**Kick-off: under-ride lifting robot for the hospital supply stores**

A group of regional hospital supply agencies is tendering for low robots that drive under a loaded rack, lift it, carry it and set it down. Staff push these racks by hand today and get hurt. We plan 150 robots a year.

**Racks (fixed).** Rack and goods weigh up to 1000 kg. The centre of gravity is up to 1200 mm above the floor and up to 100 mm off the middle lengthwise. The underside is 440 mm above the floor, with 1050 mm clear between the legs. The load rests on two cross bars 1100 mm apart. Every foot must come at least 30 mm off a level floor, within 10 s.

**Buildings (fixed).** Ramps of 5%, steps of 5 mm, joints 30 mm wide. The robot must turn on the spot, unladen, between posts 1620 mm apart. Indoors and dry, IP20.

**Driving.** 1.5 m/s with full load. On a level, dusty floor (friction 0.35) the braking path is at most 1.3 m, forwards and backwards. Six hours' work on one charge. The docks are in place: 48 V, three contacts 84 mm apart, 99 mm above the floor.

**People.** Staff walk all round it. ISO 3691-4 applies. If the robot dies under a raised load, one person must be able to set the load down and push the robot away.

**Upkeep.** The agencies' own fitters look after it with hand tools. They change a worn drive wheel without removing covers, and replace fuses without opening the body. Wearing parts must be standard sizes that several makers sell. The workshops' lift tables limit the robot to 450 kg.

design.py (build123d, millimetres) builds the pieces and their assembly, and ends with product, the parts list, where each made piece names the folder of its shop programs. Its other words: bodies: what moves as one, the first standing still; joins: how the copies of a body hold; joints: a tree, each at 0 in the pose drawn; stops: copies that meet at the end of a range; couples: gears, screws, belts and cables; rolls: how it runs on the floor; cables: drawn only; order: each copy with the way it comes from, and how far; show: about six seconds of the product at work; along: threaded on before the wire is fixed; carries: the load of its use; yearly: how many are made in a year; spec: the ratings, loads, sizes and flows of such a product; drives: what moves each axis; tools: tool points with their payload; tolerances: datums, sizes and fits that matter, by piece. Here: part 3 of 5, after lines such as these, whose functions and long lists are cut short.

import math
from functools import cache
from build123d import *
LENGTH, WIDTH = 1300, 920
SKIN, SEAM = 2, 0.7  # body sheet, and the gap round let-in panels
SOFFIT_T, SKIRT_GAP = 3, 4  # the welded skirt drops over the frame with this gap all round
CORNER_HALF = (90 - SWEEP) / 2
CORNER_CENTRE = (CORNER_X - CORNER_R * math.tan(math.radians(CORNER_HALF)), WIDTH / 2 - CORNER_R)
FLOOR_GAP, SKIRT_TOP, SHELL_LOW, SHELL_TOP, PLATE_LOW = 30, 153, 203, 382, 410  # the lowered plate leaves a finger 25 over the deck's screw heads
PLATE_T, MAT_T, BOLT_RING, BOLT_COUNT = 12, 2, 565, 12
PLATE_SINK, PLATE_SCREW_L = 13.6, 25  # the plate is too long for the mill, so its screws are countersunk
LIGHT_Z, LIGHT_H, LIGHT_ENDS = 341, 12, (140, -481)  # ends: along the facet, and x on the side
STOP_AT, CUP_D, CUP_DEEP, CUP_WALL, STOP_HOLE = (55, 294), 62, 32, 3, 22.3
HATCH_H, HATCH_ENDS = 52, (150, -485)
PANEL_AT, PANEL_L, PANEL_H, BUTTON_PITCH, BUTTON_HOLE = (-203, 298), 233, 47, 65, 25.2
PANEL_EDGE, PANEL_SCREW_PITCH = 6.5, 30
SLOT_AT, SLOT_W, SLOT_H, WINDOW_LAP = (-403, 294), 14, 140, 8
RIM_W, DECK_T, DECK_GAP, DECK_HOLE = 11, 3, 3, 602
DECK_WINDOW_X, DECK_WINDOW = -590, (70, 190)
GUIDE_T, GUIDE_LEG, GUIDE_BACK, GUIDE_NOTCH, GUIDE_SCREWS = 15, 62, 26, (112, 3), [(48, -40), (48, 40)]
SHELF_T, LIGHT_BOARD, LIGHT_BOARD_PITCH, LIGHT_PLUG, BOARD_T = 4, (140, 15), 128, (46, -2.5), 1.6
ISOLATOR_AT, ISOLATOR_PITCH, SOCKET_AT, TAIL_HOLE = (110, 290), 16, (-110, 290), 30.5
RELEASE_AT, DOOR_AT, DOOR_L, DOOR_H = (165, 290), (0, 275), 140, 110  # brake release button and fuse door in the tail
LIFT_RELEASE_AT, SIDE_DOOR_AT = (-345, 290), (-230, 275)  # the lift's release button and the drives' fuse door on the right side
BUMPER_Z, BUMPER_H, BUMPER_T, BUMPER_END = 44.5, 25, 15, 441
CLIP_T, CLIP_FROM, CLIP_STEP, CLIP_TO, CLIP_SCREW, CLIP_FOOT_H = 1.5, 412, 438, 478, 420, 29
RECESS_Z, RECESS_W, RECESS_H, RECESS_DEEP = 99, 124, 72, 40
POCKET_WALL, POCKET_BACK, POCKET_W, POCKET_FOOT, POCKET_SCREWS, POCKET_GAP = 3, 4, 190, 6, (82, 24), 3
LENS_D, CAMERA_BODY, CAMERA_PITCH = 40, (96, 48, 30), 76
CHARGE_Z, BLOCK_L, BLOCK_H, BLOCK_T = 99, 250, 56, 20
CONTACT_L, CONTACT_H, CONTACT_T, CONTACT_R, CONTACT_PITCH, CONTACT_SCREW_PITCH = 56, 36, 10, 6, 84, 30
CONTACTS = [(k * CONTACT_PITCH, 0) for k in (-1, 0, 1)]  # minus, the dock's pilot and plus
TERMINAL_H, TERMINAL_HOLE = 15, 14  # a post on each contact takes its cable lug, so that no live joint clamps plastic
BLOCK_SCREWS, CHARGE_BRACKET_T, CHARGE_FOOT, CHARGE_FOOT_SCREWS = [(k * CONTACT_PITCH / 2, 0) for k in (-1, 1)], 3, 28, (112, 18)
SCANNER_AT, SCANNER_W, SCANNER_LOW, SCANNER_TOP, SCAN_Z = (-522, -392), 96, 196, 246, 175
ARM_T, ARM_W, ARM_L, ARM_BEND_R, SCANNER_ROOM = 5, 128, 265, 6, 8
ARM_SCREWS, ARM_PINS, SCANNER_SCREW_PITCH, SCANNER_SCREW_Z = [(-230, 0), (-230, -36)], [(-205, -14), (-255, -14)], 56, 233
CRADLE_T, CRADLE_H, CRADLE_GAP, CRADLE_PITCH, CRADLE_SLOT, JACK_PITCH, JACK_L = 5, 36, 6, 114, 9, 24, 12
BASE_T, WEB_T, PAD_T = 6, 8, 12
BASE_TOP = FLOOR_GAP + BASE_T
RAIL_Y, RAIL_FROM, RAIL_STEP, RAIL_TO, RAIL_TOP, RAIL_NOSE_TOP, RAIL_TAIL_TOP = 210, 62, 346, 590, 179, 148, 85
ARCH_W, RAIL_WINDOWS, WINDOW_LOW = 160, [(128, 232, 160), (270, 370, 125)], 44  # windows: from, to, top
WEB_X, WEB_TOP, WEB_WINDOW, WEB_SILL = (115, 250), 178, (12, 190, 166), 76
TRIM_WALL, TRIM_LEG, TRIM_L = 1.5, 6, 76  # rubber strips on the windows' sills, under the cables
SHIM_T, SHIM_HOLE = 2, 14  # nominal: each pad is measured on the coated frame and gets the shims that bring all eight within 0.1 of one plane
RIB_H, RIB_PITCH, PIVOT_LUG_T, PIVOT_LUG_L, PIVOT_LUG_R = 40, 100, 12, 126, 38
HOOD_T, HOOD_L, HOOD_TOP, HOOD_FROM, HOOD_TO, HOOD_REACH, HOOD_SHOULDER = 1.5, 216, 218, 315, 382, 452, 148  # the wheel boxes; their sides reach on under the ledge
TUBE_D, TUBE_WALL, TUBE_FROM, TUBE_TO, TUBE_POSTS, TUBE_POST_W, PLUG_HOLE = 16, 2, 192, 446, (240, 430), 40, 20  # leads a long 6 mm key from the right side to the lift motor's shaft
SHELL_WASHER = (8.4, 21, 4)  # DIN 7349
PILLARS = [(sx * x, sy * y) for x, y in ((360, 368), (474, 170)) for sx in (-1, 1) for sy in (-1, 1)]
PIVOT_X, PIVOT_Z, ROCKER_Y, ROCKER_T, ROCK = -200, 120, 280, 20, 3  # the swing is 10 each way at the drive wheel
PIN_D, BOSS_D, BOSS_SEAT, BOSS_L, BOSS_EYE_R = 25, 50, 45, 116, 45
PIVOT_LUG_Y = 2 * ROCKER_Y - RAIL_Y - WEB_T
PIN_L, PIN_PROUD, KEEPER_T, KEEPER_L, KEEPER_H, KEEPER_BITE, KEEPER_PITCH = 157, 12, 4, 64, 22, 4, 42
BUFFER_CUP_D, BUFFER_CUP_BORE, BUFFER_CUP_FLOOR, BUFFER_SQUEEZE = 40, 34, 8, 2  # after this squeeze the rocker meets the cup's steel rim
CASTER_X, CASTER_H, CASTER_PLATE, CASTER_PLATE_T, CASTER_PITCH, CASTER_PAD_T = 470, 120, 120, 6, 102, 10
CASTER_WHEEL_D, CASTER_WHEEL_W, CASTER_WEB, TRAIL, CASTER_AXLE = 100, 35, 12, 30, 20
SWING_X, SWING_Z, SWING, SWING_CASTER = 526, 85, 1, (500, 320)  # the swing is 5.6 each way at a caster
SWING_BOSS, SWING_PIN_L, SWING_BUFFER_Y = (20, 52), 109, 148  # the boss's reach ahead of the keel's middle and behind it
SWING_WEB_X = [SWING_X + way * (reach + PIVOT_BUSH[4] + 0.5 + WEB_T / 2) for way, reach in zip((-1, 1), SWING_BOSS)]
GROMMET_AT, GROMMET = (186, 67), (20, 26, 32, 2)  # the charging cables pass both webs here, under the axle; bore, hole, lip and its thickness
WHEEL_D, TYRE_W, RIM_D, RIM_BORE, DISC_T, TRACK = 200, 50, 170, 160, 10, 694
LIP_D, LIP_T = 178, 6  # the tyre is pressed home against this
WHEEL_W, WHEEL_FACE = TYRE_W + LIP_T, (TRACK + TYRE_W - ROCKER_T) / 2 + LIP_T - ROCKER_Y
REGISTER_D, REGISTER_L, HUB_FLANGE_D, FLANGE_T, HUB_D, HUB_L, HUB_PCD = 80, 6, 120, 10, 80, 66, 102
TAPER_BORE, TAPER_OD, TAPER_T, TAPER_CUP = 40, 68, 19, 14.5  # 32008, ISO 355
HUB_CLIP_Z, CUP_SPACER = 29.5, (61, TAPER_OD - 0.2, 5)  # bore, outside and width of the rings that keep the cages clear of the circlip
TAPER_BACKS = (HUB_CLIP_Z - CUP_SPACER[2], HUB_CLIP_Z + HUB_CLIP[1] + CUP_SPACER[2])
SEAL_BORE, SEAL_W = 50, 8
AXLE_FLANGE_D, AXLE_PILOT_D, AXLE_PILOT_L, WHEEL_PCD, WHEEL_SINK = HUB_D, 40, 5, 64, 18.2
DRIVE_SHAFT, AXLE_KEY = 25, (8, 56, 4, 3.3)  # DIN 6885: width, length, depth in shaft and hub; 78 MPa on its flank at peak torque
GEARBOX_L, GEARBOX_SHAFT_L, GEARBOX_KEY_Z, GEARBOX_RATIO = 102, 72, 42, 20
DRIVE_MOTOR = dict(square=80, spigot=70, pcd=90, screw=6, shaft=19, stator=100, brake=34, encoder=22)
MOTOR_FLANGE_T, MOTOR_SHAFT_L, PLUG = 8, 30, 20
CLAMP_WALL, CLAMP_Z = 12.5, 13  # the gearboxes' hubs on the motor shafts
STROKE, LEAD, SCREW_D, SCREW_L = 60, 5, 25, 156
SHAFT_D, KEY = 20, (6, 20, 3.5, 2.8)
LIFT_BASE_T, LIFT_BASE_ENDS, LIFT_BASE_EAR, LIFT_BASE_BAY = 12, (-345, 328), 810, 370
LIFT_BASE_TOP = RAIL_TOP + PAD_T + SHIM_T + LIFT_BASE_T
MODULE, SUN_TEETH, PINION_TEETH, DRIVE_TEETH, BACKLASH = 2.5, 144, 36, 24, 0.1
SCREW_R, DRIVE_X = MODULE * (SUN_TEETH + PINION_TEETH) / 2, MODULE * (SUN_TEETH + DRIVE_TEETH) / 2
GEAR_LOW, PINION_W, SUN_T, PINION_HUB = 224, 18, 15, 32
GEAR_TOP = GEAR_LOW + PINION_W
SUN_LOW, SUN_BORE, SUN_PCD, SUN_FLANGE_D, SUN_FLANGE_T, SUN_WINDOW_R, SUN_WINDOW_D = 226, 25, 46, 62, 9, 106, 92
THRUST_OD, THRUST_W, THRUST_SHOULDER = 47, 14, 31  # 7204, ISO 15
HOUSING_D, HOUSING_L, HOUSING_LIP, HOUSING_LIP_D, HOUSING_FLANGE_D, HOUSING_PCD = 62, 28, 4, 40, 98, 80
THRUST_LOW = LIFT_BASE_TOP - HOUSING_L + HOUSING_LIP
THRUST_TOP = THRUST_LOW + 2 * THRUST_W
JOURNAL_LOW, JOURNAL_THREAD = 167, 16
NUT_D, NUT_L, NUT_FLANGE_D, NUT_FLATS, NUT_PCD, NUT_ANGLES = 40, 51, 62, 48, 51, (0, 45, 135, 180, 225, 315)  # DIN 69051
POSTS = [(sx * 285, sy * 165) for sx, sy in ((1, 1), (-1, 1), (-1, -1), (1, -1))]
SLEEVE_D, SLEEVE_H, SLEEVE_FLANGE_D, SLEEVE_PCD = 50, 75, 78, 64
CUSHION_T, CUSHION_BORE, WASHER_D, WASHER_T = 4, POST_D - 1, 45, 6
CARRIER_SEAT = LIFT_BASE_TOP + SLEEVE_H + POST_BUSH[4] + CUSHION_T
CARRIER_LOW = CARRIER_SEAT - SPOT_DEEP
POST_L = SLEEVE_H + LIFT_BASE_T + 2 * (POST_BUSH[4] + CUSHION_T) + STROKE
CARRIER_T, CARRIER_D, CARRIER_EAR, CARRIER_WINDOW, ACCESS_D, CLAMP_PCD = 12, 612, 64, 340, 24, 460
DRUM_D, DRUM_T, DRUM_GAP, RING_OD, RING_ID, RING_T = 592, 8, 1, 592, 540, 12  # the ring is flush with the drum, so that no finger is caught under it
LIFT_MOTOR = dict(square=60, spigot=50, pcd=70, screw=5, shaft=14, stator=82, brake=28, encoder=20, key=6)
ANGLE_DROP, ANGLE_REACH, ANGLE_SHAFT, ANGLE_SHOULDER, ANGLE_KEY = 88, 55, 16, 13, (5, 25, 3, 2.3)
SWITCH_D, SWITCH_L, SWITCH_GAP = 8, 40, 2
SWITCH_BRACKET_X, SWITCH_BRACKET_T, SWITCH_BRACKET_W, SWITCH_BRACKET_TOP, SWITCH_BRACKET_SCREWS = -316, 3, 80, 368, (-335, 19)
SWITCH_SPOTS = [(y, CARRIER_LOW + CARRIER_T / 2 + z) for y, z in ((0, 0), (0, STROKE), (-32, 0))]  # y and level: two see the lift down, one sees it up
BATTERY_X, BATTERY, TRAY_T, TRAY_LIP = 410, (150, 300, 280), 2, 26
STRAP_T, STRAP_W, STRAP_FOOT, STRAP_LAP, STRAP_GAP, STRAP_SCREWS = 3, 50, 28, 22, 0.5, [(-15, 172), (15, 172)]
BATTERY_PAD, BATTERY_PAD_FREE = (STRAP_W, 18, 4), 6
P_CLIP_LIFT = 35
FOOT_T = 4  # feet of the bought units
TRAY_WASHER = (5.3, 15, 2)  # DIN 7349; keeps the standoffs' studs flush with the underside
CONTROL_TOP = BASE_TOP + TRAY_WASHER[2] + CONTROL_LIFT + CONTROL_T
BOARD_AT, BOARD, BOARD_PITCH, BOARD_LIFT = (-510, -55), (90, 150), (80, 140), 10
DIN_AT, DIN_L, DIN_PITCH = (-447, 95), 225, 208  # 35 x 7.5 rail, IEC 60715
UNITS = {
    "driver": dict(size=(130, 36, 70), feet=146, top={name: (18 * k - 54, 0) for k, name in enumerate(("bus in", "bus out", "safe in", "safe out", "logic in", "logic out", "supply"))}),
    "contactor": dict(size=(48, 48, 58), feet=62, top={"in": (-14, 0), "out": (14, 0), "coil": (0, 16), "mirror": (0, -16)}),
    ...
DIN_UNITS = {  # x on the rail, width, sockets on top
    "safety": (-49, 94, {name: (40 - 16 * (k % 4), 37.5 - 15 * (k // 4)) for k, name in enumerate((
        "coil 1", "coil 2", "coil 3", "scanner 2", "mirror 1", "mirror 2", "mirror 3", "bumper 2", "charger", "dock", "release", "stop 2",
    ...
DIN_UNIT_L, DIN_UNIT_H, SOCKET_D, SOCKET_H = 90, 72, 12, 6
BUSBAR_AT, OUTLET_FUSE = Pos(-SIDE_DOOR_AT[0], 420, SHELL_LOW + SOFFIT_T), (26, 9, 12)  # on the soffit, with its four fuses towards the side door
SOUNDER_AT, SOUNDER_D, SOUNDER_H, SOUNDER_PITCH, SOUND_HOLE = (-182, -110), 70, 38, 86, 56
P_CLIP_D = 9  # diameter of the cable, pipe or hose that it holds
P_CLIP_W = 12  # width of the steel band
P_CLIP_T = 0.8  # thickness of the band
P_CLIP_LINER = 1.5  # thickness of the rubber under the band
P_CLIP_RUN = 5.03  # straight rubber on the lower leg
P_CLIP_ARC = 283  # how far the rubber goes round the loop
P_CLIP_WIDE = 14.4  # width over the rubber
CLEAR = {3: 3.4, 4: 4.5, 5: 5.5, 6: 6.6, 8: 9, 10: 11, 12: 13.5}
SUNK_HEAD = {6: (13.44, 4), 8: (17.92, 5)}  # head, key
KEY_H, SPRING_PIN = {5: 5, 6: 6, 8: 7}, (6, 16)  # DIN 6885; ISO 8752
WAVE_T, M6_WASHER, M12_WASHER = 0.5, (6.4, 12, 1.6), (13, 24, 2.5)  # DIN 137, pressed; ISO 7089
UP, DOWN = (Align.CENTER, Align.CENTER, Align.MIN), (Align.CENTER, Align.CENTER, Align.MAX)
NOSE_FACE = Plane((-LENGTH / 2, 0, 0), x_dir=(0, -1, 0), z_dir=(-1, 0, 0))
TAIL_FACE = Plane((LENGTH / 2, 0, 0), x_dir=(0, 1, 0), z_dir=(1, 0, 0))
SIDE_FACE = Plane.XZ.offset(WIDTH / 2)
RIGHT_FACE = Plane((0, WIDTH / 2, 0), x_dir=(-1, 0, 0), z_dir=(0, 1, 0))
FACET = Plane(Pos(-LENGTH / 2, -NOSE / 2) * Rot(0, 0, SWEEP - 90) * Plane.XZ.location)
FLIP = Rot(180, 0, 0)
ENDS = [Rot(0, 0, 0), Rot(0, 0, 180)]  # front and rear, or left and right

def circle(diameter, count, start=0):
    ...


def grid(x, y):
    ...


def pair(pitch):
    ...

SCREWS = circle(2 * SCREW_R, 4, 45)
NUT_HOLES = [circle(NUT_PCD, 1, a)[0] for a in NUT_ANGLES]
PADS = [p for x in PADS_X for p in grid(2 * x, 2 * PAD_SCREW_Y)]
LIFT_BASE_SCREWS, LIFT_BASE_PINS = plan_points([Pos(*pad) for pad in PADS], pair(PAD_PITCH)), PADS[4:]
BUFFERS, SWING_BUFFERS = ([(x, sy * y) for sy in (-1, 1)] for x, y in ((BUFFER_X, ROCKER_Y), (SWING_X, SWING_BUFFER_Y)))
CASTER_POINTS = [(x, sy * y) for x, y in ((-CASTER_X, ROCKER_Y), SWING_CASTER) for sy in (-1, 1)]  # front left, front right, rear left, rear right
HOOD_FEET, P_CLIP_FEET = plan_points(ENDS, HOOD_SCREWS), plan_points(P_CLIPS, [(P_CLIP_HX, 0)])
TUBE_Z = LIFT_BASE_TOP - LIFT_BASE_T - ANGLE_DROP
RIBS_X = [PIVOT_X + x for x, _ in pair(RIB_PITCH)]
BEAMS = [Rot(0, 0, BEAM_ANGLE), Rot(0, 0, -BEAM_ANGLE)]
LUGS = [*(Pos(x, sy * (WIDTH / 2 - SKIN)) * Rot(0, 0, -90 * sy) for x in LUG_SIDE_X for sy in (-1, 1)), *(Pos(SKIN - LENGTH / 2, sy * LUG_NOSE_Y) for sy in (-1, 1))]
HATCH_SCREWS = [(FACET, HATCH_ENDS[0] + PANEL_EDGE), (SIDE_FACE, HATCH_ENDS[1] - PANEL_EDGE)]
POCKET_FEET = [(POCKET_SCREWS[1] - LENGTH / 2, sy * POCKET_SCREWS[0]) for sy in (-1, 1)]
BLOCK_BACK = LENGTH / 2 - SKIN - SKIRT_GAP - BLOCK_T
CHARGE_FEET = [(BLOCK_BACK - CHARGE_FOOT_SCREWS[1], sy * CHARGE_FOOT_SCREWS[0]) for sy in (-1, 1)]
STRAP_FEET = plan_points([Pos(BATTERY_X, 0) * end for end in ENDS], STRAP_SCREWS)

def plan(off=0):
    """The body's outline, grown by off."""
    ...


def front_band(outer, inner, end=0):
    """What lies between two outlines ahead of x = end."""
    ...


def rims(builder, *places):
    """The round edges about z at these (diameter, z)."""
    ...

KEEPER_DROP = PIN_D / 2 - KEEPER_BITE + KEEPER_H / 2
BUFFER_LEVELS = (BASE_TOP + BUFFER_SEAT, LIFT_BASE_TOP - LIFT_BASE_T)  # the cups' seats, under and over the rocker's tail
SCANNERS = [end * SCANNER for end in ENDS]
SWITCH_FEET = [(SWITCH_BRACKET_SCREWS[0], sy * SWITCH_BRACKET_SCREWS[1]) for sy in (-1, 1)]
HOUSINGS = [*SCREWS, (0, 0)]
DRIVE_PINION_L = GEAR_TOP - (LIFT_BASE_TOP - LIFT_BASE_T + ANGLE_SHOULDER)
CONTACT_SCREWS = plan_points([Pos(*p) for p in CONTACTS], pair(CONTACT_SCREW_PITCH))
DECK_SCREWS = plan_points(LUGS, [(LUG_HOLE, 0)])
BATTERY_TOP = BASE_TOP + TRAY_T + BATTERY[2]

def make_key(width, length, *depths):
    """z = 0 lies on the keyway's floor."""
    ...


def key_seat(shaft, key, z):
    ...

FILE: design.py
def make_p_clip_liner():
    r = P_CLIP_D / 2 + P_CLIP_LINER  # the band's inside
    zl = r + P_CLIP_T
    with BuildPart() as liner:
        with BuildSketch(Plane.YZ) as channel:  # a channel that grips the band's edges
            with Locations((0, (P_CLIP_T + P_CLIP_LINER - 0.8) / 2)):
                Rectangle(P_CLIP_WIDE, P_CLIP_T + P_CLIP_LINER + 0.8)
            with Locations((0, P_CLIP_T / 2)):
                Rectangle(P_CLIP_W + 0.1, P_CLIP_T + 0.1, mode=Mode.SUBTRACT)
            with Locations((0, -0.5)):
                Rectangle(P_CLIP_W - 4, 1.2, mode=Mode.SUBTRACT)
        extrude(amount=P_CLIP_RUN)
        revolve(channel.sketch, axis=Axis((0, 0, zl), (0, 1, 0)), revolution_arc=P_CLIP_ARC)
        split(bisect_by=Plane.XY)  # the screw presses the lips flat on the face below
    return liner.part


def make_hole_plug():
    """z = 0 seats on the sheet; its six fingers snap behind it."""
    r = PLUG_HOLE / 2
    with BuildPart() as plug:
        with BuildSketch(Plane.XZ):
            Polygon((0, 0), (r - 1.2, 0), (r - 1.2, -8.7), (r - 0.5, -8.7), (r + 0.4, -SKIN - 1), (r - 0.05, -SKIN), (r - 0.05, 0), (r + 2, 0), (r + 2, 1), (r + 1.5, 1.5), (0, 1.5), align=None)
        revolve(axis=Axis.Z)
        with Locations((0, 0, -0.8)), PolarLocations(r, 6):
            Box(r, 2, r, align=DOWN, mode=Mode.SUBTRACT)
    return plug.part


# Bought: wheels and drives

def make_tyre():
    with BuildPart() as tyre:
        Cylinder(WHEEL_D / 2, TYRE_W, align=DOWN)
        fillet(tyre.edges().filter_by(GeomType.CIRCLE), 4)
        Hole(RIM_D / 2)
    return tyre.part


CASTER_DROP = CASTER_H - CASTER_WHEEL_D / 2


def make_caster_plate():
    """z = 0 is its seat."""
    with BuildPart() as plate:
        with BuildSketch():
            RectangleRounded(CASTER_PLATE, CASTER_PLATE, 8)
            with Locations(*grid(CASTER_PITCH, CASTER_PITCH)):
                Circle(CLEAR[10] / 2, mode=Mode.SUBTRACT)
        extrude(amount=-CASTER_PLATE_T)
        Cylinder(45, 11, align=DOWN)
        Hole(10.05)
        Hole(16, 4)
    return plate.part


def make_caster_fork():
    with BuildPart() as fork:
        with Locations((0, 0, -11)):
            Cylinder(44, 6, align=DOWN)
            Cylinder(10, 10, align=UP)
        with Locations((0, 0, -3.9)):  # head of the king pin
            Cylinder(15, 3, align=UP)
        with BuildSketch(Plane.XZ):
            Polygon((-36, -17), (TRAIL - 14, -CASTER_DROP - 8), (TRAIL + 16, -CASTER_DROP), (42, -17), align=None)
            with Locations((TRAIL, -CASTER_DROP)):
                Circle(20)
        extrude(amount=CASTER_WEB / 2, both=True)
        with Locations(Pos(TRAIL, 0, -CASTER_DROP) * Rot(90, 0, 0)):
            Cylinder(CASTER_AXLE / 2, CASTER_WEB + 2 * CASTER_WHEEL_W)
            Cylinder(14, CASTER_WEB + 1.8)
            with Locations(*[(0, 0, s * (CASTER_WEB / 2 + CASTER_WHEEL_W - 1.4)) for s in (-1, 1)]):
                Cylinder(14, 3)
    return fork.part


def make_caster_wheel():
    """z = 0 is its inner face."""
    with BuildPart() as wheel:
        Cylinder(CASTER_WHEEL_D / 2, CASTER_WHEEL_W, align=UP)
        fillet(wheel.edges().filter_by(GeomType.CIRCLE), 3)
        Hole(CASTER_AXLE / 2 + 0.04)
        with Locations((0, 0, CASTER_WHEEL_W)):
            Hole(36, 4)
    return wheel.part


def make_servo_stator(square, spigot, pcd, screw, shaft, stator, **rest):
    """z = 0 is the flange's face; the plug for the windings and brake stands on +y."""
    with BuildPart() as housing:
        with BuildSketch():
            RectangleRounded(square, square, 4)
        extrude(amount=-stator)
        Cylinder(spigot / 2, 3, align=UP)
        with Locations((0, 0, -MOTOR_FLANGE_T)), Locations(*circle(pcd + 2 * screw, 4, 45)):  # flutes for the screws' heads
            Cylinder(2 * screw + 0.5, stator, align=DOWN, mode=Mode.SUBTRACT)
        with Locations(*circle(pcd, 4, 45)):
            Hole(CLEAR[screw] / 2)
        Hole(shaft / 2 + 0.05)
        with Locations((0, 0, -stator / 2)):
            Cylinder(0.31 * square + 0.5, stator - 32, mode=Mode.SUBTRACT)
        with Locations((0, square / 2 + PLUG / 2, PLUG - stator)):
            Box(PLUG, PLUG, PLUG)
    return housing.part


def make_servo_rotor(square, shaft, stator, brake, encoder, key=0, **rest):
    """key: the shaft passes through the encoder, and ends in a hexagon socket of this size."""
    back = stator + brake + (encoder if key else encoder / 2)
    with BuildPart() as rotor:
        with Locations((0, 0, MOTOR_SHAFT_L)):
            Cylinder(shaft / 2, MOTOR_SHAFT_L + back, align=DOWN)
        if key:
            with BuildSketch(Plane.XY.offset(-back)):
                RegularPolygon(key / 2, 6, major_radius=False)
            extrude(amount=2 * key, mode=Mode.SUBTRACT)
        with Locations((0, 0, -stator / 2)):
            Cylinder(0.31 * square, stator - 32.2)
        with Locations((0, 0, -stator - 6)):  # brake disc
            Cylinder(0.35 * square, 5)
    return rotor.part


def make_servo_brake(square, shaft, stator, brake, **rest):
    with BuildPart() as body:
        with Locations((0, 0, -stator)):
            Cylinder(0.45 * square, brake, align=DOWN)
            Hole(shaft / 2 + 0.5)
        with Locations((0, 0, -stator - 6)):
            Cylinder(0.35 * square + 1, 5.4, mode=Mode.SUBTRACT)
        with Locations((0, square / 2 + 2, -stator - brake / 2)):  # plug of the release lead
            Box(PLUG, PLUG, 12)
    return body.part


def make_servo_encoder(square, shaft, stator, brake, encoder, key=0, **rest):
    with BuildPart() as body:
        with Locations((0, 0, -stator - brake)):
            Cylinder(0.38 * square, encoder, align=DOWN)
            Hole(shaft / 2 + 0.5, encoder if key else encoder / 2 + 1)
        with Locations((0, square / 2 + 2, -stator - brake - encoder / 2)):
            Box(PLUG, PLUG + 8, encoder - 6)
    return body.part


def clamp_screw_seat(shaft):
    """From the motor's flange."""
    return Pos(shaft / 2 + 5.5, 4, CLAMP_Z) * Rot(-90, 0, 0)


def make_gearbox_case():
    """z = 0 is the output flange's face."""
    with BuildPart() as case:
        Cylinder(REGISTER_D / 2, 4, align=UP)
        chamfer(rims(case, (REGISTER_D, 4)), 0.8)
        with BuildSketch():
            RectangleRounded(92, 92, 6)
            with Locations(*circle(HUB_PCD, 4, 45)):
                Circle(8 / 2, mode=Mode.SUBTRACT)
        extrude(amount=-12)
        Cylinder(44, GEARBOX_L, align=DOWN)
        with BuildSketch(Plane.XY.offset(-GEARBOX_L)):
            RectangleRounded(DRIVE_MOTOR["square"] + 8, DRIVE_MOTOR["square"] + 8, 6)
        extrude(amount=22)
        with Locations((0, 0, -GEARBOX_L)):
            Hole(DRIVE_MOTOR["spigot"] / 2, 4)
            Hole(DRIVE_MOTOR["shaft"] / 2 + CLAMP_WALL + 0.1, MOTOR_SHAFT_L + 10)
            with Locations(clamp_screw_seat(DRIVE_MOTOR["shaft"])):
                Cylinder(5.5, DRIVE_MOTOR["square"], align=UP, mode=Mode.SUBTRACT)
            with Locations(*circle(DRIVE_MOTOR["pcd"], 4, 45)):
                Hole(DRIVE_MOTOR["screw"] / 2, 14)
        Hole(15.05)
        with Locations((0, 0, -24)):  # room of the planet carriers
            Cylinder(35, 32.2, align=DOWN, mode=Mode.SUBTRACT)
    return case.part


def make_gearbox_output():
    with BuildPart() as shaft:
        Cylinder(DRIVE_SHAFT / 2, GEARBOX_SHAFT_L, align=UP)
        chamfer(rims(shaft, (DRIVE_SHAFT, GEARBOX_SHAFT_L)), 0.8)
        with Locations((0, 0, 4)):
            Cylinder(15, 30, align=DOWN)
        with Locations((0, 0, -24.1)):
            Cylinder(34, 32, align=DOWN)
        with Locations((0, 0, -40)):  # room of the sun gear
            Cylinder(7.2, 20, align=DOWN, mode=Mode.SUBTRACT)
        with Locations(key_seat(DRIVE_SHAFT, AXLE_KEY, GEARBOX_KEY_Z)):
            add(make_key(*AXLE_KEY), mode=Mode.SUBTRACT)
    return shaft.part


def make_gearbox_input(shaft, sun, length):
    """The sun shaft with its clamping hub; z = 0 is the motor's flange."""
    with BuildPart() as coupling:
        with Locations((0, 0, 5)):
            Cylinder(shaft / 2 + CLAMP_WALL, MOTOR_SHAFT_L + 2, align=UP)
            Cylinder(sun / 2, length - 5, align=UP)
        Hole(shaft / 2, MOTOR_SHAFT_L + 1)
        Box(shaft + CLAMP_WALL, 2, MOTOR_SHAFT_L, align=(Align.MIN, Align.CENTER, Align.MIN), mode=Mode.SUBTRACT)
        with Locations(clamp_screw_seat(shaft)):
            Cylinder(4.5, shaft + CLAMP_WALL, align=UP, mode=Mode.SUBTRACT)
            Hole(CLEAR[5] / 2, 4)
            Hole(5 / 2)
    return coupling.part


ANGLE_INPUT = Pos(0, -ANGLE_REACH, -ANGLE_DROP) * Plane((0, 0, 0), x_dir=(-1, 0, 0), z_dir=(0, 1, 0)).location
ANGLE_SHAFT_L = ANGLE_SHOULDER + DRIVE_PINION_L - 0.5
ANGLE_KEY_Z = ANGLE_SHOULDER + DRIVE_PINION_L / 2


def make_angle_gearbox_case():
    """z = 0 is the output flange's face."""
    side = LIFT_MOTOR["square"] + 2
    with BuildPart() as case:
        Cylinder(LIFT_MOTOR["spigot"] / 2, 5, align=UP)
        chamfer(rims(case, (LIFT_MOTOR["spigot"], 5)), 0.8)
        Box(side, side, 12, align=DOWN)
        Cylinder(side / 2 - 1, ANGLE_DROP, align=DOWN)
        with Locations(ANGLE_INPUT):
            Box(side, side, ANGLE_REACH + side / 2, align=UP)
            Hole(LIFT_MOTOR["spigot"] / 2, 4)
            Hole(LIFT_MOTOR["shaft"] / 2 + CLAMP_WALL + 0.1, MOTOR_SHAFT_L + 8)
            with Locations(clamp_screw_seat(LIFT_MOTOR["shaft"])):
                Cylinder(5.5, side / 2, align=UP, mode=Mode.SUBTRACT)
            Hole(6.5, ANGLE_REACH)
        with Locations(Pos(), ANGLE_INPUT), Locations(*circle(LIFT_MOTOR["pcd"], 4, 45)):
            Hole(LIFT_MOTOR["screw"] / 2, 12)
        Hole(10.05, ANGLE_DROP + 15)
        with Locations((0, 0, -20)):  # room of the planet carriers
            Cylinder(24, 30.2, align=DOWN, mode=Mode.SUBTRACT)
    return case.part


def make_angle_gearbox_output():
    with BuildPart() as shaft:
        Cylinder(ANGLE_SHAFT / 2, ANGLE_SHAFT_L, align=UP)
        chamfer(rims(shaft, (ANGLE_SHAFT, ANGLE_SHAFT_L)), 0.5)
        with Locations((0, 0, ANGLE_SHOULDER)):
            Cylinder(10, ANGLE_SHOULDER + ANGLE_DROP + 14, align=DOWN)
        with Locations((0, 0, -20.1)):
            Cylinder(23, 30, align=DOWN)
        with Locations(key_seat(ANGLE_SHAFT, ANGLE_KEY, ANGLE_KEY_Z)):
            add(make_key(*ANGLE_KEY), mode=Mode.SUBTRACT)
        with Locations((0, 0, ANGLE_SHAFT_L)):
            Hole(5 / 2, 13)
    return shaft.part


SCREW_KEY_Z = (THRUST_TOP - GEAR_TOP) / 2


def make_ball_screw():
    """z = 0 is its shoulder."""
    with BuildPart() as screw:
        Cylinder(SCREW_D / 2, SCREW_L, align=UP)  # the ball thread and the balls are left out
        Cylinder(SHAFT_D / 2, GEAR_TOP - JOURNAL_LOW, align=DOWN)
        chamfer(rims(screw, (SCREW_D, SCREW_L), (SHAFT_D, JOURNAL_LOW - GEAR_TOP)), 1)
        with Locations(key_seat(SHAFT_D, KEY, SCREW_KEY_Z)):
            add(make_key(*KEY), mode=Mode.SUBTRACT)
    return screw.part


def make_ball_nut():
    """z = 0 is the flange's seat."""
    with BuildPart() as nut:
        Cylinder(NUT_FLANGE_D / 2, FLANGE_T, align=DOWN)
        Box(NUT_FLANGE_D, NUT_FLATS, FLANGE_T, align=DOWN, mode=Mode.INTERSECT)
        Cylinder(NUT_D / 2, NUT_L - FLANGE_T, align=UP)
        chamfer(rims(nut, (NUT_D, NUT_L - FLANGE_T)), 0.8)
        Hole(SCREW_D / 2 + 0.2)
        with Locations((0, 0, -FLANGE_T), (0, 0, NUT_L - FLANGE_T)):  # wipers
            Hole(16, 1)
        with Locations(*NUT_HOLES):
            Hole(6 / 2)
    return nut.part


# Bought: sensors, switches and electrics

def make_bumper():
    with BuildPart() as bumper:
        extrude(plan(BUMPER_T), amount=BUMPER_H / 2, both=True)
        fillet(bumper.edges().filter_by(Plane.XY), 2.5)
        extrude(front_band(plan(2 * BUMPER_T), plan(), -BUMPER_END), amount=BUMPER_H, both=True, mode=Mode.INTERSECT)
    return bumper.part


def scanner_outline():
    with BuildSketch() as outline:
        Rectangle(SCANNER_W, SCANNER_W)
        fillet(outline.vertices().group_by(Axis.X)[-1], 16)
        fillet(outline.vertices().group_by(Axis.X)[0], 4)
    return outline.sketch


SCANNER_SOCKETS = {"safety": (-25, -18), "ethernet": (-25, 18)}


def make_scanner_body():
    """z = 0 is the scan plane."""
    with BuildPart() as body:
        extrude(Pos(0, 0, SHELL_LOW - 1 - SCAN_Z) * scanner_outline(), amount=SCANNER_TOP - SHELL_LOW + 1)
        with Locations((0, 0, SCANNER_TOP - SCAN_Z)), Locations(*SCANNER_SOCKETS.values()):
            Cylinder(SOCKET_D / 2, SOCKET_H, align=UP)
        with Locations(Plane.YZ.offset(-SCANNER_W / 2)), Locations((0, SCANNER_SCREW_Z - SCAN_Z)), Locations(*pair(SCANNER_SCREW_PITCH)):
            Hole(5 / 2, 10)
    return body.part


def make_scanner_window():
    top = SCANNER_LOW - SCAN_Z
    with BuildPart() as window:
        extrude(Pos(0, 0, top) * scanner_outline(), amount=SHELL_LOW - 1 - SCANNER_LOW)
        with BuildSketch(Plane.XZ):
            Polygon((0, -19), (39, -19), (41, -17), (41, -11), (39.5, -10), (35.5, top - 7), (37, top - 6), (37, top), (0, top), align=None)
        revolve(axis=Axis.Z)
    return window.part

def make_camera():
    """z = 0 is its front."""
    with BuildPart() as camera:
        with BuildSketch():
            RectangleRounded(*CAMERA_BODY[:2], 6)
        extrude(amount=-CAMERA_BODY[2])
        with Locations(*pair(CAMERA_PITCH)):
            Hole(4 / 2, 8)
        with Locations((0, 0, -CAMERA_BODY[2])):
            Cylinder(SOCKET_D / 2, SOCKET_H, align=DOWN)
    return camera.part


def make_camera_lens():
    with BuildPart() as lens:
        Cylinder(LENS_D / 2, 12, align=UP)
        chamfer(rims(lens, (LENS_D, 12)), 1.5)
        with Locations((0, 0, 12)), Locations(*pair(17)):
            Hole(5.5, 2)
    return lens.part


STOP_DEEP, STOP_RISE, STOP_CROWN = 47, 36, (32, 2)


def make_stop_body():
    """z = 0 seats on the panel."""
    with BuildPart() as body:
        Cylinder(14.75, 11, align=UP)
        fillet(rims(body, (29.5, 11)), 1.2)
        Cylinder(11, 13, align=DOWN)
        with Locations((0, 0, 11)):
            Hole(9.1, 7)
    return body.part


def make_stop_head():
    with BuildPart() as head:
        with Locations((0, 0, STOP_RISE)):
            with Locations((0, 0, -STOP_CROWN[1])):
                Cylinder(20, 16 - STOP_CROWN[1], align=DOWN)
            fillet(rims(head, (40, STOP_RISE - STOP_CROWN[1])), 3)
            Cylinder(STOP_CROWN[0] / 2, STOP_CROWN[1], align=DOWN)
            fillet(rims(head, (STOP_CROWN[0], STOP_RISE)), 1.5)
            Cylinder(9, STOP_RISE - 10, align=DOWN)
    return head.part


def make_stop_contacts():
    with BuildPart() as contacts:
        with Locations((0, 0, -13)):
            Box(29.5, 29.5, 6, align=DOWN)
            with Locations(*pair(10)):
                Box(9.7, 38, STOP_DEEP - 13, align=DOWN)
    return contacts.part


BUTTON_DEEP = 34


def make_push_button():
    """z = 0 seats on the panel."""
    with BuildPart() as button:
        Cylinder(15, 3, align=UP)
        chamfer(rims(button, (30, 3)), 1.5)
        Cylinder(12.5, 16, align=DOWN)
        Cylinder(11, BUTTON_DEEP, align=DOWN)
        with Locations((0, 0, 3)):  # light ring round the plunger
            Hole(11, 1)
            Cylinder(9.5, 1, align=DOWN)
    return button.part


TAIL_DEEP = 48


def make_isolator():
    with BuildPart() as switch:
        Cylinder(24, 4, align=UP)
        Box(10, 42, 12, align=UP)
        fillet(switch.edges().filter_by(Axis.Z).filter_by(lambda e: e.length > 6), 4)
        Cylinder(15, TAIL_DEEP - 8, align=DOWN)
        with Locations(*pair(ISOLATOR_PITCH)):
            Cylinder(4, TAIL_DEEP, align=DOWN)
    return switch.part


def make_charging_socket():
    with BuildPart() as socket:
        Cylinder(21, 8, align=UP)
        fillet(rims(socket, (42, 8)), 2)
        Cylinder(15, TAIL_DEEP, align=DOWN)
        with Locations((0, 0, 8)), Locations(*circle(14, 3, 90)):
            Hole(2.5, 15)
    return socket.part


def make_socket_cap():
    """It stretches 3 % over the socket's flange."""
    with BuildPart() as cap:
        with Locations((0, 0, 1)):
            Cylinder(23, 9, align=UP)
        fillet(rims(cap, (46, 10)), 2)
        Cylinder(20.4, 8, align=UP, mode=Mode.SUBTRACT)
    return cap.part


def make_proximity_switch():
    """z = 0 is its sensing face."""
    with BuildPart() as switch:
        Cylinder(SWITCH_D / 2, SWITCH_L, align=DOWN)
        chamfer(switch.edges().filter_by(GeomType.CIRCLE), 0.5)
    return switch.part


ANTENNA = (14, 100, 5)


def make_antenna():
    with BuildPart() as antenna:
        with BuildSketch():
            RectangleRounded(*ANTENNA[:2], 3)
        extrude(amount=-ANTENNA[2])
    return antenna.part


BATTERY_SOCKETS = {"plus": (-48, 110), "minus": (-48, -110), "can": (48, -125), "wake": (48, -90)}


def make_battery():
    with BuildPart() as battery:
        Box(*BATTERY, align=UP)
        fillet(battery.edges().filter_by(Axis.Z), 6)
        with Locations((0, 0, BATTERY[2])):
            with Locations(*BATTERY_SOCKETS.values()):
                Cylinder(10, SOCKET_H, align=UP)
            with Locations(*pair(BATTERY[0] - 40)):  # handles
                Box(12, 120, 24, align=UP)
                Box(12, 96, 16, align=UP, mode=Mode.SUBTRACT)
    return battery.part


def make_battery_pad():
    """As squeezed."""
    with BuildPart() as pad:
        Box(*BATTERY_PAD, align=UP)
    return pad.part


DRIVER_SOCKETS = {"motor": (-1, 44), "encoder": (-1, 20)}  # end and height


def make_unit(kind):
    """A boxed unit on two feet."""
    size, feet, top = (UNITS[kind][key] for key in ("size", "feet", "top"))
    with BuildPart() as unit:
        Box(*size, align=UP)
        fillet(unit.edges().filter_by(Axis.Z), size[1] / 2 - 2 if kind == "contactor" else 3)
        with BuildSketch():
            SlotCenterToCenter(feet, 16)
            with Locations(*pair(feet)):
                Circle(CLEAR[5] / 2, mode=Mode.SUBTRACT)
        extrude(amount=FOOT_T)
        with Locations((0, 0, size[2])), Locations(*top.values()):
            Cylinder(SOCKET_D / 2, SOCKET_H, align=UP)
        if kind in ("computer", "converter", "chopper"):  # cooling fins
            with Locations((0, 0, size[2])), GridLocations(0, 7, 1, min(7, size[1] // 8)):
                Box(size[0] - 60, 3.5, 8, mode=Mode.SUBTRACT)
        if kind == "busbar":
            with Locations((0, size[1] / 4, size[2])), GridLocations(OUTLET_FUSE[0] + 3, 0, 4, 1):
                Box(*OUTLET_FUSE, align=UP)
        if kind == "driver":
            with Locations(*[(end * size[0] / 2, 0, z) for end, z in DRIVER_SOCKETS.values()]):
                Box(3, 20, 14)
    return unit.part


def make_sounder():
    with BuildPart() as sounder:
        Cylinder(SOUNDER_D / 2, SOUNDER_H, align=UP)
        fillet(rims(sounder, (SOUNDER_D, SOUNDER_H)), 10)
        with BuildSketch():
            SlotCenterToCenter(SOUNDER_PITCH, 16)
            with Locations(*pair(SOUNDER_PITCH)):
                Circle(CLEAR[5] / 2, mode=Mode.SUBTRACT)
        extrude(amount=FOOT_T)
        Cone(SOUNDER_D / 2 - 5, 8, 14, align=UP, mode=Mode.SUBTRACT)
    return sounder.part


def make_din_rail():
    with BuildPart() as din:
        with BuildSketch(Plane.YZ):
            Polygon((-13.5, 0), (13.5, 0), (13.5, 6.5), (17.5, 6.5), (17.5, 7.5), (12.5, 7.5), (12.5, 1), (-12.5, 1), (-12.5, 7.5), (-17.5, 7.5), (-17.5, 6.5), (-13.5, 6.5), align=None)
        extrude(amount=DIN_L / 2, both=True)
        with Locations(*pair(DIN_PITCH)):
            Hole(CLEAR[5] / 2)
    return din.part


def make_din_unit(kind):
    """z = 0 is the rail's underside."""
    _, width, top = DIN_UNITS[kind]
    with BuildPart() as unit:
        with Locations((0, 0, 2)):
            Box(width, DIN_UNIT_L, DIN_UNIT_H - 2, align=UP)
        with BuildSketch(Plane.YZ):  # sprung foot that clips on the rail
            Polygon((-18, 2), (18, 2), (17, 6), (17, 6.5), (17.5, 6.5), (17.5, 7.5), (-17.5, 7.5), (-17.5, 6.5), (-17, 6.5), (-17, 6), align=None)
        extrude(amount=width, both=True, mode=Mode.SUBTRACT)
        with Locations((0, 0, DIN_UNIT_H)), Locations(*top.values()):
            Cylinder(SOCKET_D / 2, SOCKET_H, align=UP)
    return unit.part


# Where the copies stand

def outward(side, x, y, z):
    """On the left (-1) or right (1): z points outward, y up."""
    return Plane((x, side * y, z), x_dir=(-side, 0, 0), z_dir=(0, side, 0)).location


def on(places, points, z=0, turn=Rot()):
    return [place * Pos(x, y, z) * turn for place in places for x, y in points]


def raised(places, *levels):
    return [place * Pos(0, 0, z) for place in places for z in levels]


HERE, ORIGIN, SIDES = [Pos()], [(0, 0)], (-1, 1)
PIVOTS = [Pos(PIVOT_X, side * ROCKER_Y, PIVOT_Z) * Rot(90, 0, 0) for side in SIDES]
PINS = [outward(side, PIVOT_X, PIVOT_LUG_Y + PIVOT_LUG_T, PIVOT_Z) for side in SIDES]
SWING_AT = Plane.YZ.offset(SWING_X).location * Pos(0, SWING_Z)
SWING_PIN = Plane.YZ.offset(SWING_WEB_X[1] + WEB_T / 2).location * Pos(0, SWING_Z)
KEEPERS = on([*PINS, SWING_PIN], [(0, -KEEPER_DROP)])
HUBS = [outward(side, 0, ROCKER_Y + ROCKER_T / 2, WHEEL_D / 2) for side in SIDES]
GEARBOXES = raised(HUBS, -ROCKER_T)
MOTORS = raised(GEARBOXES, -GEARBOX_L)
STATORS = [motor * Rot(0, 0, 90 * side) for motor, side in zip(MOTORS, SIDES)]  # their plugs face the rear, clear of the lift above
TAPERS = [place for hub in HUBS for place in (hub * Pos(0, 0, TAPER_BACKS[0]) * FLIP, hub * Pos(0, 0, TAPER_BACKS[1]))]
BUFFER_CUPS = on(HERE, BUFFERS, BUFFER_LEVELS[0]) + on(HERE, BUFFERS, BUFFER_LEVELS[1], FLIP) + on(HERE, SWING_BUFFERS, BUFFER_LEVELS[0])  # left and right: under the rockers, over them, and under the swing axle
CASTERS = on(HERE, CASTER_POINTS, CASTER_H)
THRUSTS = raised(on(HERE, HOUSINGS), THRUST_LOW, THRUST_LOW + THRUST_W)
ANGLE_GEARBOX = Pos(DRIVE_X, 0, LIFT_BASE_TOP - LIFT_BASE_T) * Rot(0, 0, 180)
ANGLE_OUTPUT = ANGLE_GEARBOX * Rot(0, 0, 180 / DRIVE_TEETH)
LIFT_MOTOR_AT = ANGLE_GEARBOX * ANGLE_INPUT
POST_FOOT = CARRIER_SEAT - POST_L
CRADLES = [scanner * Plane.YZ.offset(-SCANNER_W / 2).location * Pos(0, SCANNER_SCREW_Z) for scanner in SCANNERS]
LIGHTS = [Pos(sx * CORNER_CENTRE[0], sy * CORNER_CENTRE[1], LIGHT_Z - GUIDE_T / 2) * Rot(0, 0, 90 * sy - sx * sy * CORNER_HALF) for sx in SIDES for sy in SIDES]
LIGHT_BOARDS = [light * Plane.YZ.offset(GUIDE_BACK - BOARD_T).location * Pos(0, GUIDE_T / 2) for light in LIGHTS]
CUPS = [end * FACET.location * Pos(*STOP_AT, -SKIN) for end in ENDS]
STOPS = raised(CUPS, 1 - CUP_DEEP)
PANEL = SIDE_FACE.location * Pos(*PANEL_AT)
DOORS, RELEASES = ([TAIL_FACE.location * Pos(*tail), RIGHT_FACE.location * Pos(*right)] for tail, right in ((DOOR_AT, SIDE_DOOR_AT), (RELEASE_AT, LIFT_RELEASE_AT)))
TABS = [*(end * face.location * Pos(along, SHELL_LOW + HATCH_H / 2) * turn for end in ENDS for (face, along), turn in zip(HATCH_SCREWS, ENDS[::-1])),
        *(panel * turn * Pos(length / 2 - PANEL_EDGE, 0) for panel, length in ((PANEL, PANEL_L), *((door, DOOR_L) for door in DOORS)) for turn in ENDS)]
CLIPS = [end * outward(side, -CLIP_SCREW, WIDTH / 2, BUMPER_Z) * Rot(0, 0, 90 - 90 * side) for end in ENDS for side in SIDES]
POCKET = NOSE_FACE.location * Pos(0, RECESS_Z, -RECESS_DEEP)
BLOCK = Plane.YZ.offset(BLOCK_BACK).location * Pos(0, CHARGE_Z)
TERMINALS = on([BLOCK], CONTACTS, BLOCK_T - CONTACT_T, FLIP)
SIDE_WINDOW, DECK_WINDOW_AT = SIDE_FACE.location * Pos(*SLOT_AT, -SKIN), Pos(DECK_WINDOW_X, 0, SHELL_TOP - DECK_T)
TAIL_UNITS = on([TAIL_FACE.location], (ISOLATOR_AT, SOCKET_AT))
SWITCHES = [Pos(-CARRIER_D / 2 - SWITCH_GAP, y, z) * Rot(0, 90, 0) for y, z in SWITCH_SPOTS]
SWITCH_SEAT = SWITCH_BRACKET_X + CARRIER_D / 2 + SWITCH_GAP
BOARD_PLACE = Pos(*BOARD_AT, CONTROL_TOP + BOARD_LIFT)
DIN_PLACES = {kind: Pos(DIN_AT[0] + x, DIN_AT[1], CONTROL_TOP) for kind, (x, _, _) in DIN_UNITS.items()}
BATTERY_AT = Pos(BATTERY_X, 0, BASE_TOP + TRAY_T)
WEB_TRIMS = [Pos(way * x, side * sum(WEB_WINDOW[:2]) / 2 + y, WEB_SILL) * Rot(0, 0, 90) for way in SIDES for x in WEB_X for side in SIDES for y, _ in pair(TRIM_L + 1)]
RAIL_TRIMS = [Pos((start + end) / 2, side * (RAIL_Y + WEB_T / 2), WINDOW_LOW) for side in SIDES for start, end, _ in RAIL_WINDOWS]
P_CLIP_SEAT = BASE_TOP + TRAY_WASHER[2] + P_CLIP_LIFT

PLACES = {
    "Base plate": [Pos(0, 0, FLOOR_GAP)],
    "Front rail": [Pos(0, side * (RAIL_Y + WEB_T / 2), BASE_TOP) * Rot(90, 180, 0) for side in SIDES],
    "Rear rail": [Pos(0, side * (RAIL_Y + WEB_T / 2), BASE_TOP) * Rot(90, 0, 0) for side in SIDES],
    "Cross web": [Plane.YZ.offset(way * x).location * Pos(0, BASE_TOP) for way in SIDES for x in WEB_X],
    "Rail pad": [Pos(x, y, RAIL_TOP) * ENDS[y < 0] for x, y in PADS],
    "Pad shim": [Pos(x, y, RAIL_TOP + PAD_T) * ENDS[y < 0] for x, y in PADS],
    "Pivot rib": [Plane.YZ.offset(x).location * Pos(side * ROCKER_Y, BASE_TOP) for side in SIDES for x in RIBS_X],
    "Pivot lug": raised(PINS, -PIVOT_LUG_T),
    "Axle web": [Plane.YZ.offset(x).location * Pos(0, BASE_TOP) for x in SWING_WEB_X],
    "Caster guard": on(HERE, CASTER_POINTS, BASE_TOP),
    "Tube post": [outward(1, DRIVE_X, y, BASE_TOP) for y in TUBE_POSTS],
    "Key tube": [outward(1, DRIVE_X, TUBE_FROM, TUBE_Z)],
    "Pillar": on(HERE, PILLARS, BASE_TOP),
    "Battery tray": [Pos(BATTERY_X, 0, BASE_TOP)],
    "Buffer seat": [Pos(x, y, BASE_TOP) * ENDS[(y < 0) == (abs(y) > RAIL_Y)] for x, y in BUFFERS + SWING_BUFFERS],
    "Buffer cup": BUFFER_CUPS,
    "Rocker buffer": raised(BUFFER_CUPS, BUFFER_CUP_FLOOR),
    "Edge trim": WEB_TRIMS + RAIL_TRIMS,
    "Grommet": [Plane.YZ.offset(x).location * Pos(*GROMMET_AT) for x in SWING_WEB_X],
    "Wheel hood": raised(ENDS[::-1], BASE_TOP),
    "Wheel cheek": [outward(side, 0, HOOD_FROM, 0) for side in SIDES],
    "Hood screw": on(HERE, HOOD_FEET, BASE_TOP + HOOD_T),

    **dict.fromkeys(("Rocker arm", "Rocker boss"), PIVOTS),
    "Caster pad": CASTERS[:2],
    **dict.fromkeys(("Swing keel", "Swing boss"), [SWING_AT]),
    "Swing plate": [Pos(SWING_X, 0, CASTER_H)],
    "Pivot bush": [pivot * turn * Pos(0, 0, reach) for pivot, ends in zip([*PIVOTS, SWING_AT], [(BOSS_L / 2, BOSS_L / 2)] * 2 + [SWING_BOSS]) for turn, reach in zip((FLIP, Rot()), ends)],
    "Pivot pin": PINS,
    "Swing pin": [SWING_PIN],
    "Keeper": KEEPERS,
    "Keeper screw, thread lock": on(KEEPERS, pair(KEEPER_PITCH), KEEPER_T),
    **dict.fromkeys(("Caster plate", "Caster fork"), CASTERS),
    "Caster wheel": [caster * outward(side, TRAIL, CASTER_WEB / 2 + 1, -CASTER_DROP) for caster in CASTERS for side in SIDES],
    "Caster screw, thread lock": on(CASTERS, grid(CASTER_PITCH, CASTER_PITCH), -CASTER_PLATE_T, FLIP),

    **dict.fromkeys(("Wheel housing", "Wheel axle"), HUBS),
    "Wheel circlip": raised(HUBS, HUB_CLIP_Z),
    "Cup spacer": [place * FLIP for place in TAPERS],
    **dict.fromkeys(("Wheel bearing outer ring", "Wheel bearing inner ring"), TAPERS),
    "Wheel seal": raised(HUBS, HUB_L - SEAL_W),
    "Axle lock nut": raised(HUBS, TAPER_BACKS[0] - TAPER_T - 9),
    "Housing screw, thread lock": on(HUBS, circle(HUB_PCD, 4), FLANGE_T),
    "Gearbox screw, thread lock": on(HUBS, circle(HUB_PCD, 4, 45), FLANGE_T),
    "Wheel centre": raised(HUBS, WHEEL_FACE),
    "Tyre": raised(HUBS, WHEEL_FACE - LIP_T),
    "Wheel screw, thread lock": on(HUBS, circle(WHEEL_PCD, 6), WHEEL_FACE - (WHEEL_SINK - SUNK_HEAD[8][0]) / 2),
    **dict.fromkeys(("Drive gearbox", "Drive gearbox output"), GEARBOXES),
    "Axle key": [box * key_seat(DRIVE_SHAFT, AXLE_KEY, GEARBOX_KEY_Z) for box in GEARBOXES],
    "Drive gearbox input": MOTORS,
    **dict.fromkeys(("Drive motor", "Drive rotor", "Drive brake", "Drive encoder"), STATORS),
    "Drive motor screw, thread lock": on(MOTORS, circle(DRIVE_MOTOR["pcd"], 4, 45), -MOTOR_FLANGE_T, FLIP),

    "Lift base": [Pos(0, 0, LIFT_BASE_TOP)],
    "Lift base washer": on(HERE, LIFT_BASE_SCREWS, LIFT_BASE_TOP),
    "Lift base screw, thread lock": on(HERE, LIFT_BASE_SCREWS, LIFT_BASE_TOP + M12_WASHER[2]),
    "Lift base pin": on(HERE, LIFT_BASE_PINS, LIFT_BASE_TOP - LIFT_BASE_T + (SPRING_PIN[1] - SHIM_T) / 2),
    "Bearing housing": on(HERE, HOUSINGS, LIFT_BASE_TOP),
    **dict.fromkeys(("Screw bearing outer ring", "Screw bearing inner ring"), THRUSTS),
    "Housing circlip": on(HERE, HOUSINGS, THRUST_TOP),
    "Bearing housing screw": on(on(HERE, HOUSINGS), circle(HOUSING_PCD, 4, 45), LIFT_BASE_TOP + FLANGE_T),
    "Screw lock nut": on(HERE, HOUSINGS, THRUST_LOW - 12),
    "Guide sleeve": on(HERE, POSTS, LIFT_BASE_TOP),
    "Guide sleeve screw": on(on(HERE, POSTS), circle(SLEEVE_PCD, 4, 45), LIFT_BASE_TOP + FLANGE_T),
    "Guide bush": [post * place for post in on(HERE, POSTS, LIFT_BASE_TOP) for place in (Pos(0, 0, SLEEVE_H), Pos(0, 0, -LIFT_BASE_T) * FLIP)],
    **dict.fromkeys(("Ball screw", "Screw pinion"), on(HERE, SCREWS, GEAR_TOP)),
    "Screw key": [Pos(x, y, GEAR_TOP) * key_seat(SHAFT_D, KEY, SCREW_KEY_Z) for x, y in SCREWS],
    "Ball nut": on(HERE, SCREWS, CARRIER_SEAT),
    "Ball nut screw": on(on(HERE, SCREWS), NUT_HOLES, CARRIER_LOW + CARRIER_T),
    **dict.fromkeys(("Sun wheel", "Sun spindle"), [Pos(0, 0, SUN_LOW)]),
    "Sun screw, thread lock": on(HERE, circle(SUN_PCD, 4), SUN_LOW + SUN_T),
    "Lift gearbox": [ANGLE_GEARBOX],
    "Lift gearbox output": [ANGLE_OUTPUT],
    "Lift gearbox screw": on([ANGLE_GEARBOX], circle(LIFT_MOTOR["pcd"], 4, 45), LIFT_BASE_T),
    "Drive pinion key": [ANGLE_OUTPUT * key_seat(ANGLE_SHAFT, ANGLE_KEY, ANGLE_KEY_Z)],
    **dict.fromkeys(("Drive pinion", "Drive pinion washer"), raised([ANGLE_OUTPUT], ANGLE_SHOULDER + DRIVE_PINION_L)),
    "Drive pinion screw, thread lock": raised([ANGLE_OUTPUT], ANGLE_SHOULDER + DRIVE_PINION_L + 2),
    **dict.fromkeys(("Lift gearbox input", "Lift motor", "Lift rotor", "Lift brake", "Lift encoder"), [LIFT_MOTOR_AT]),
    "Lift motor screw": on([LIFT_MOTOR_AT], circle(LIFT_MOTOR["pcd"], 4, 45), -MOTOR_FLANGE_T, FLIP),
    "Hub clamp screw": [*(motor * clamp_screw_seat(DRIVE_MOTOR["shaft"]) for motor in MOTORS), LIFT_MOTOR_AT * clamp_screw_seat(LIFT_MOTOR["shaft"])],
    "Carrier plate": [Pos(0, 0, CARRIER_LOW)],
    "Carrier drum": [Pos(0, 0, CARRIER_LOW + CARRIER_T)],
    **{name: [Pos(0, 0, PLATE_LOW) * turn * Rot(90, 0, 0)] for name, turn in zip(("Lower beam", "Upper beam"), BEAMS)},
    "Carrier ring": [Pos(0, 0, PLATE_LOW - RING_T)],
    "Guide post": on(HERE, POSTS, CARRIER_SEAT),
    "Lift buffer": on(HERE, POSTS, CARRIER_SEAT - CUSHION_T) + on(HERE, POSTS, POST_FOOT),
    "Stop washer": on(HERE, POSTS, POST_FOOT, FLIP),
    "Post screw, thread lock": on(HERE, POSTS, CARRIER_LOW + CARRIER_T) + on(HERE, POSTS, POST_FOOT - WASHER_T, FLIP),
    "Lift plate": [Pos(0, 0, PLATE_LOW)],
    "Plate screw": on(HERE, circle(BOLT_RING, BOLT_COUNT), PLATE_LOW + PLATE_T - (PLATE_SINK - SUNK_HEAD[6][0]) / 2),
    "Plate mat": [Pos(0, 0, PLATE_LOW + PLATE_T)],
    "Switch bracket": [Pos(SWITCH_BRACKET_X, 0, LIFT_BASE_TOP)],
    "Switch bracket screw": on(HERE, SWITCH_FEET, LIFT_BASE_TOP + SWITCH_BRACKET_T),
    "Proximity switch": SWITCHES,
    "Switch nut": [switch * Pos(0, 0, SWITCH_SEAT) * place for switch in SWITCHES for place in (Pos(), Pos(0, 0, -SWITCH_BRACKET_T) * FLIP)],

    **dict.fromkeys(("Front skirt", "Rear skirt"), raised(HERE, FLOOR_GAP)),
    "Ledge": [Pos(0, 0, SKIRT_TOP - SKIN)],
    "Waist wall": raised(ENDS, SKIRT_TOP),
    "Bumper": raised(ENDS, BUMPER_Z),
    "Clip nut": on(CLIPS, ORIGIN, -SKIN, FLIP),
    "Bumper clip": CLIPS,
    "Clip screw": raised(CLIPS, CLIP_T),
    "Hole plug": [outward(1, DRIVE_X, WIDTH / 2, TUBE_Z)],
    "Waist spacer": on(HERE, PILLARS, SKIRT_TOP),
    **dict.fromkeys(("Front shell", "Rear shell"), raised(HERE, SHELL_LOW)),
    "Soffit": raised(ENDS, SHELL_LOW),
    "Shell rim": raised(ENDS, SHELL_TOP - DECK_T),
    "Deck lug": raised([end * lug for end in ENDS for lug in LUGS], SHELL_TOP - DECK_T),
    "Panel tab": raised(TABS, -SKIN),
    "Stop cup": CUPS,
    **dict.fromkeys(("Light shelf", "Light guide"), LIGHTS),
    "Light guide washer": on(LIGHTS, GUIDE_SCREWS, GUIDE_T),
    "Light guide screw": on(LIGHTS, GUIDE_SCREWS, GUIDE_T + WAVE_T),
    "Light board": LIGHT_BOARDS,
    "Light board screw": on(LIGHT_BOARDS, pair(LIGHT_BOARD_PITCH), 0, FLIP),
    "Scanner hatch": raised(ENDS, SHELL_LOW),
    "Button plate": [PANEL],
    "Fuse door": DOORS,
    "Panel screw": on(TABS, [(0, y) for y, _ in pair(PANEL_SCREW_PITCH)]),
    "Push button": (BUTTONS := on([PANEL], [(k * BUTTON_PITCH, 0) for k in (-1, 0, 1)])),
    "Push button nut": on(BUTTONS, ORIGIN, -SKIN, FLIP),
    "Stop legend": raised(CUPS, -CUP_DEEP),
    **dict.fromkeys(("Emergency stop body", "Emergency stop head", "Emergency stop contacts"), STOPS),
    "Emergency stop nut": on(CUPS, ORIGIN, -CUP_DEEP - CUP_WALL, FLIP),
    "Side window": [SIDE_WINDOW],
    "Deck window": [DECK_WINDOW_AT],
    "Antenna": raised([SIDE_WINDOW, DECK_WINDOW_AT], -SKIN),
    "Battery isolator": TAIL_UNITS[:1],
    "Charging socket": TAIL_UNITS[1:],
    "Socket cap": TAIL_UNITS[1:],
    "Brake release button": RELEASES,
    "Brake release nut": on(RELEASES, ORIGIN, -SKIN, FLIP),
    "Panel nut": on(TAIL_UNITS, ORIGIN, -SKIN, FLIP),
    "Shell washer": on(HERE, PILLARS, SHELL_LOW + SOFFIT_T),
    "Shell screw": on(HERE, PILLARS, SHELL_LOW + SOFFIT_T + SHELL_WASHER[2]),
    "Front deck": raised(ENDS[:1], SHELL_TOP - DECK_T),
    "Rear deck": raised(ENDS[1:], SHELL_TOP - DECK_T),
    "Deck screw": on(ENDS, DECK_SCREWS, SHELL_TOP),

    "Scanner arm": raised(SCANNERS, LIFT_BASE_TOP),
    "Scanner arm screw": on(SCANNERS, ARM_SCREWS, LIFT_BASE_TOP + ARM_T),
    **dict.fromkeys(("Safety scanner", "Scanner window"), raised(SCANNERS, SCAN_Z)),
    "Scanner arm pin": on(SCANNERS, ARM_PINS, LIFT_BASE_TOP + ARM_T),
    "Scanner cradle": CRADLES,
    "Scanner screw": on(CRADLES, pair(SCANNER_SCREW_PITCH), -CRADLE_T, FLIP),
    "Jack screw, thread lock": on(CRADLES, grid(CRADLE_PITCH, JACK_PITCH), JACK_L - CRADLE_T - CRADLE_GAP),
    "Cradle screw, thread lock": on(CRADLES, pair(CRADLE_PITCH)),
    "Camera pocket": [POCKET],
    **dict.fromkeys(("Camera", "Camera lens"), raised([POCKET], -POCKET_BACK)),
    "Camera washer": on([POCKET], pair(CAMERA_PITCH)),
    "Camera screw": on([POCKET], pair(CAMERA_PITCH), WAVE_T),
    "Pocket washer": on(HERE, POCKET_FEET, BASE_TOP + POCKET_FOOT),
    "Pocket screw": on(HERE, POCKET_FEET, BASE_TOP + POCKET_FOOT + WAVE_T),
    "Charging bracket": [Pos(BLOCK_BACK, 0, BASE_TOP)],
    "Charging block": [BLOCK],
    "Charging contact": on([BLOCK], CONTACTS, BLOCK_T - CONTACT_T),
    "Contact washer": on([BLOCK], CONTACT_SCREWS, 0, FLIP),
    "Contact screw": on([BLOCK], CONTACT_SCREWS, -M6_WASHER[2], FLIP),
    "Terminal post": TERMINALS,
    "Terminal washer": raised(TERMINALS, TERMINAL_H),
    "Terminal screw": raised(TERMINALS, TERMINAL_H + M6_WASHER[2]),

    "Block screw": on([BLOCK], BLOCK_SCREWS, -CHARGE_BRACKET_T, FLIP),
    "Charging bracket screw": on(HERE, CHARGE_FEET, BASE_TOP + CHARGE_BRACKET_T),
    "Battery": [BATTERY_AT],
    "Battery strap": [Pos(BATTERY_X, 0, BASE_TOP) * end for end in ENDS],
    "Battery pad": [Pos(BATTERY_X, side * ((BATTERY[1] - BATTERY_PAD[1]) / 2 - STRAP_T), BATTERY_TOP) for side in (1, -1)],
    "Strap screw": on(HERE, STRAP_FEET, BASE_TOP + STRAP_T),
    "Cable tray": raised(ENDS, LIFT_BASE_TOP),
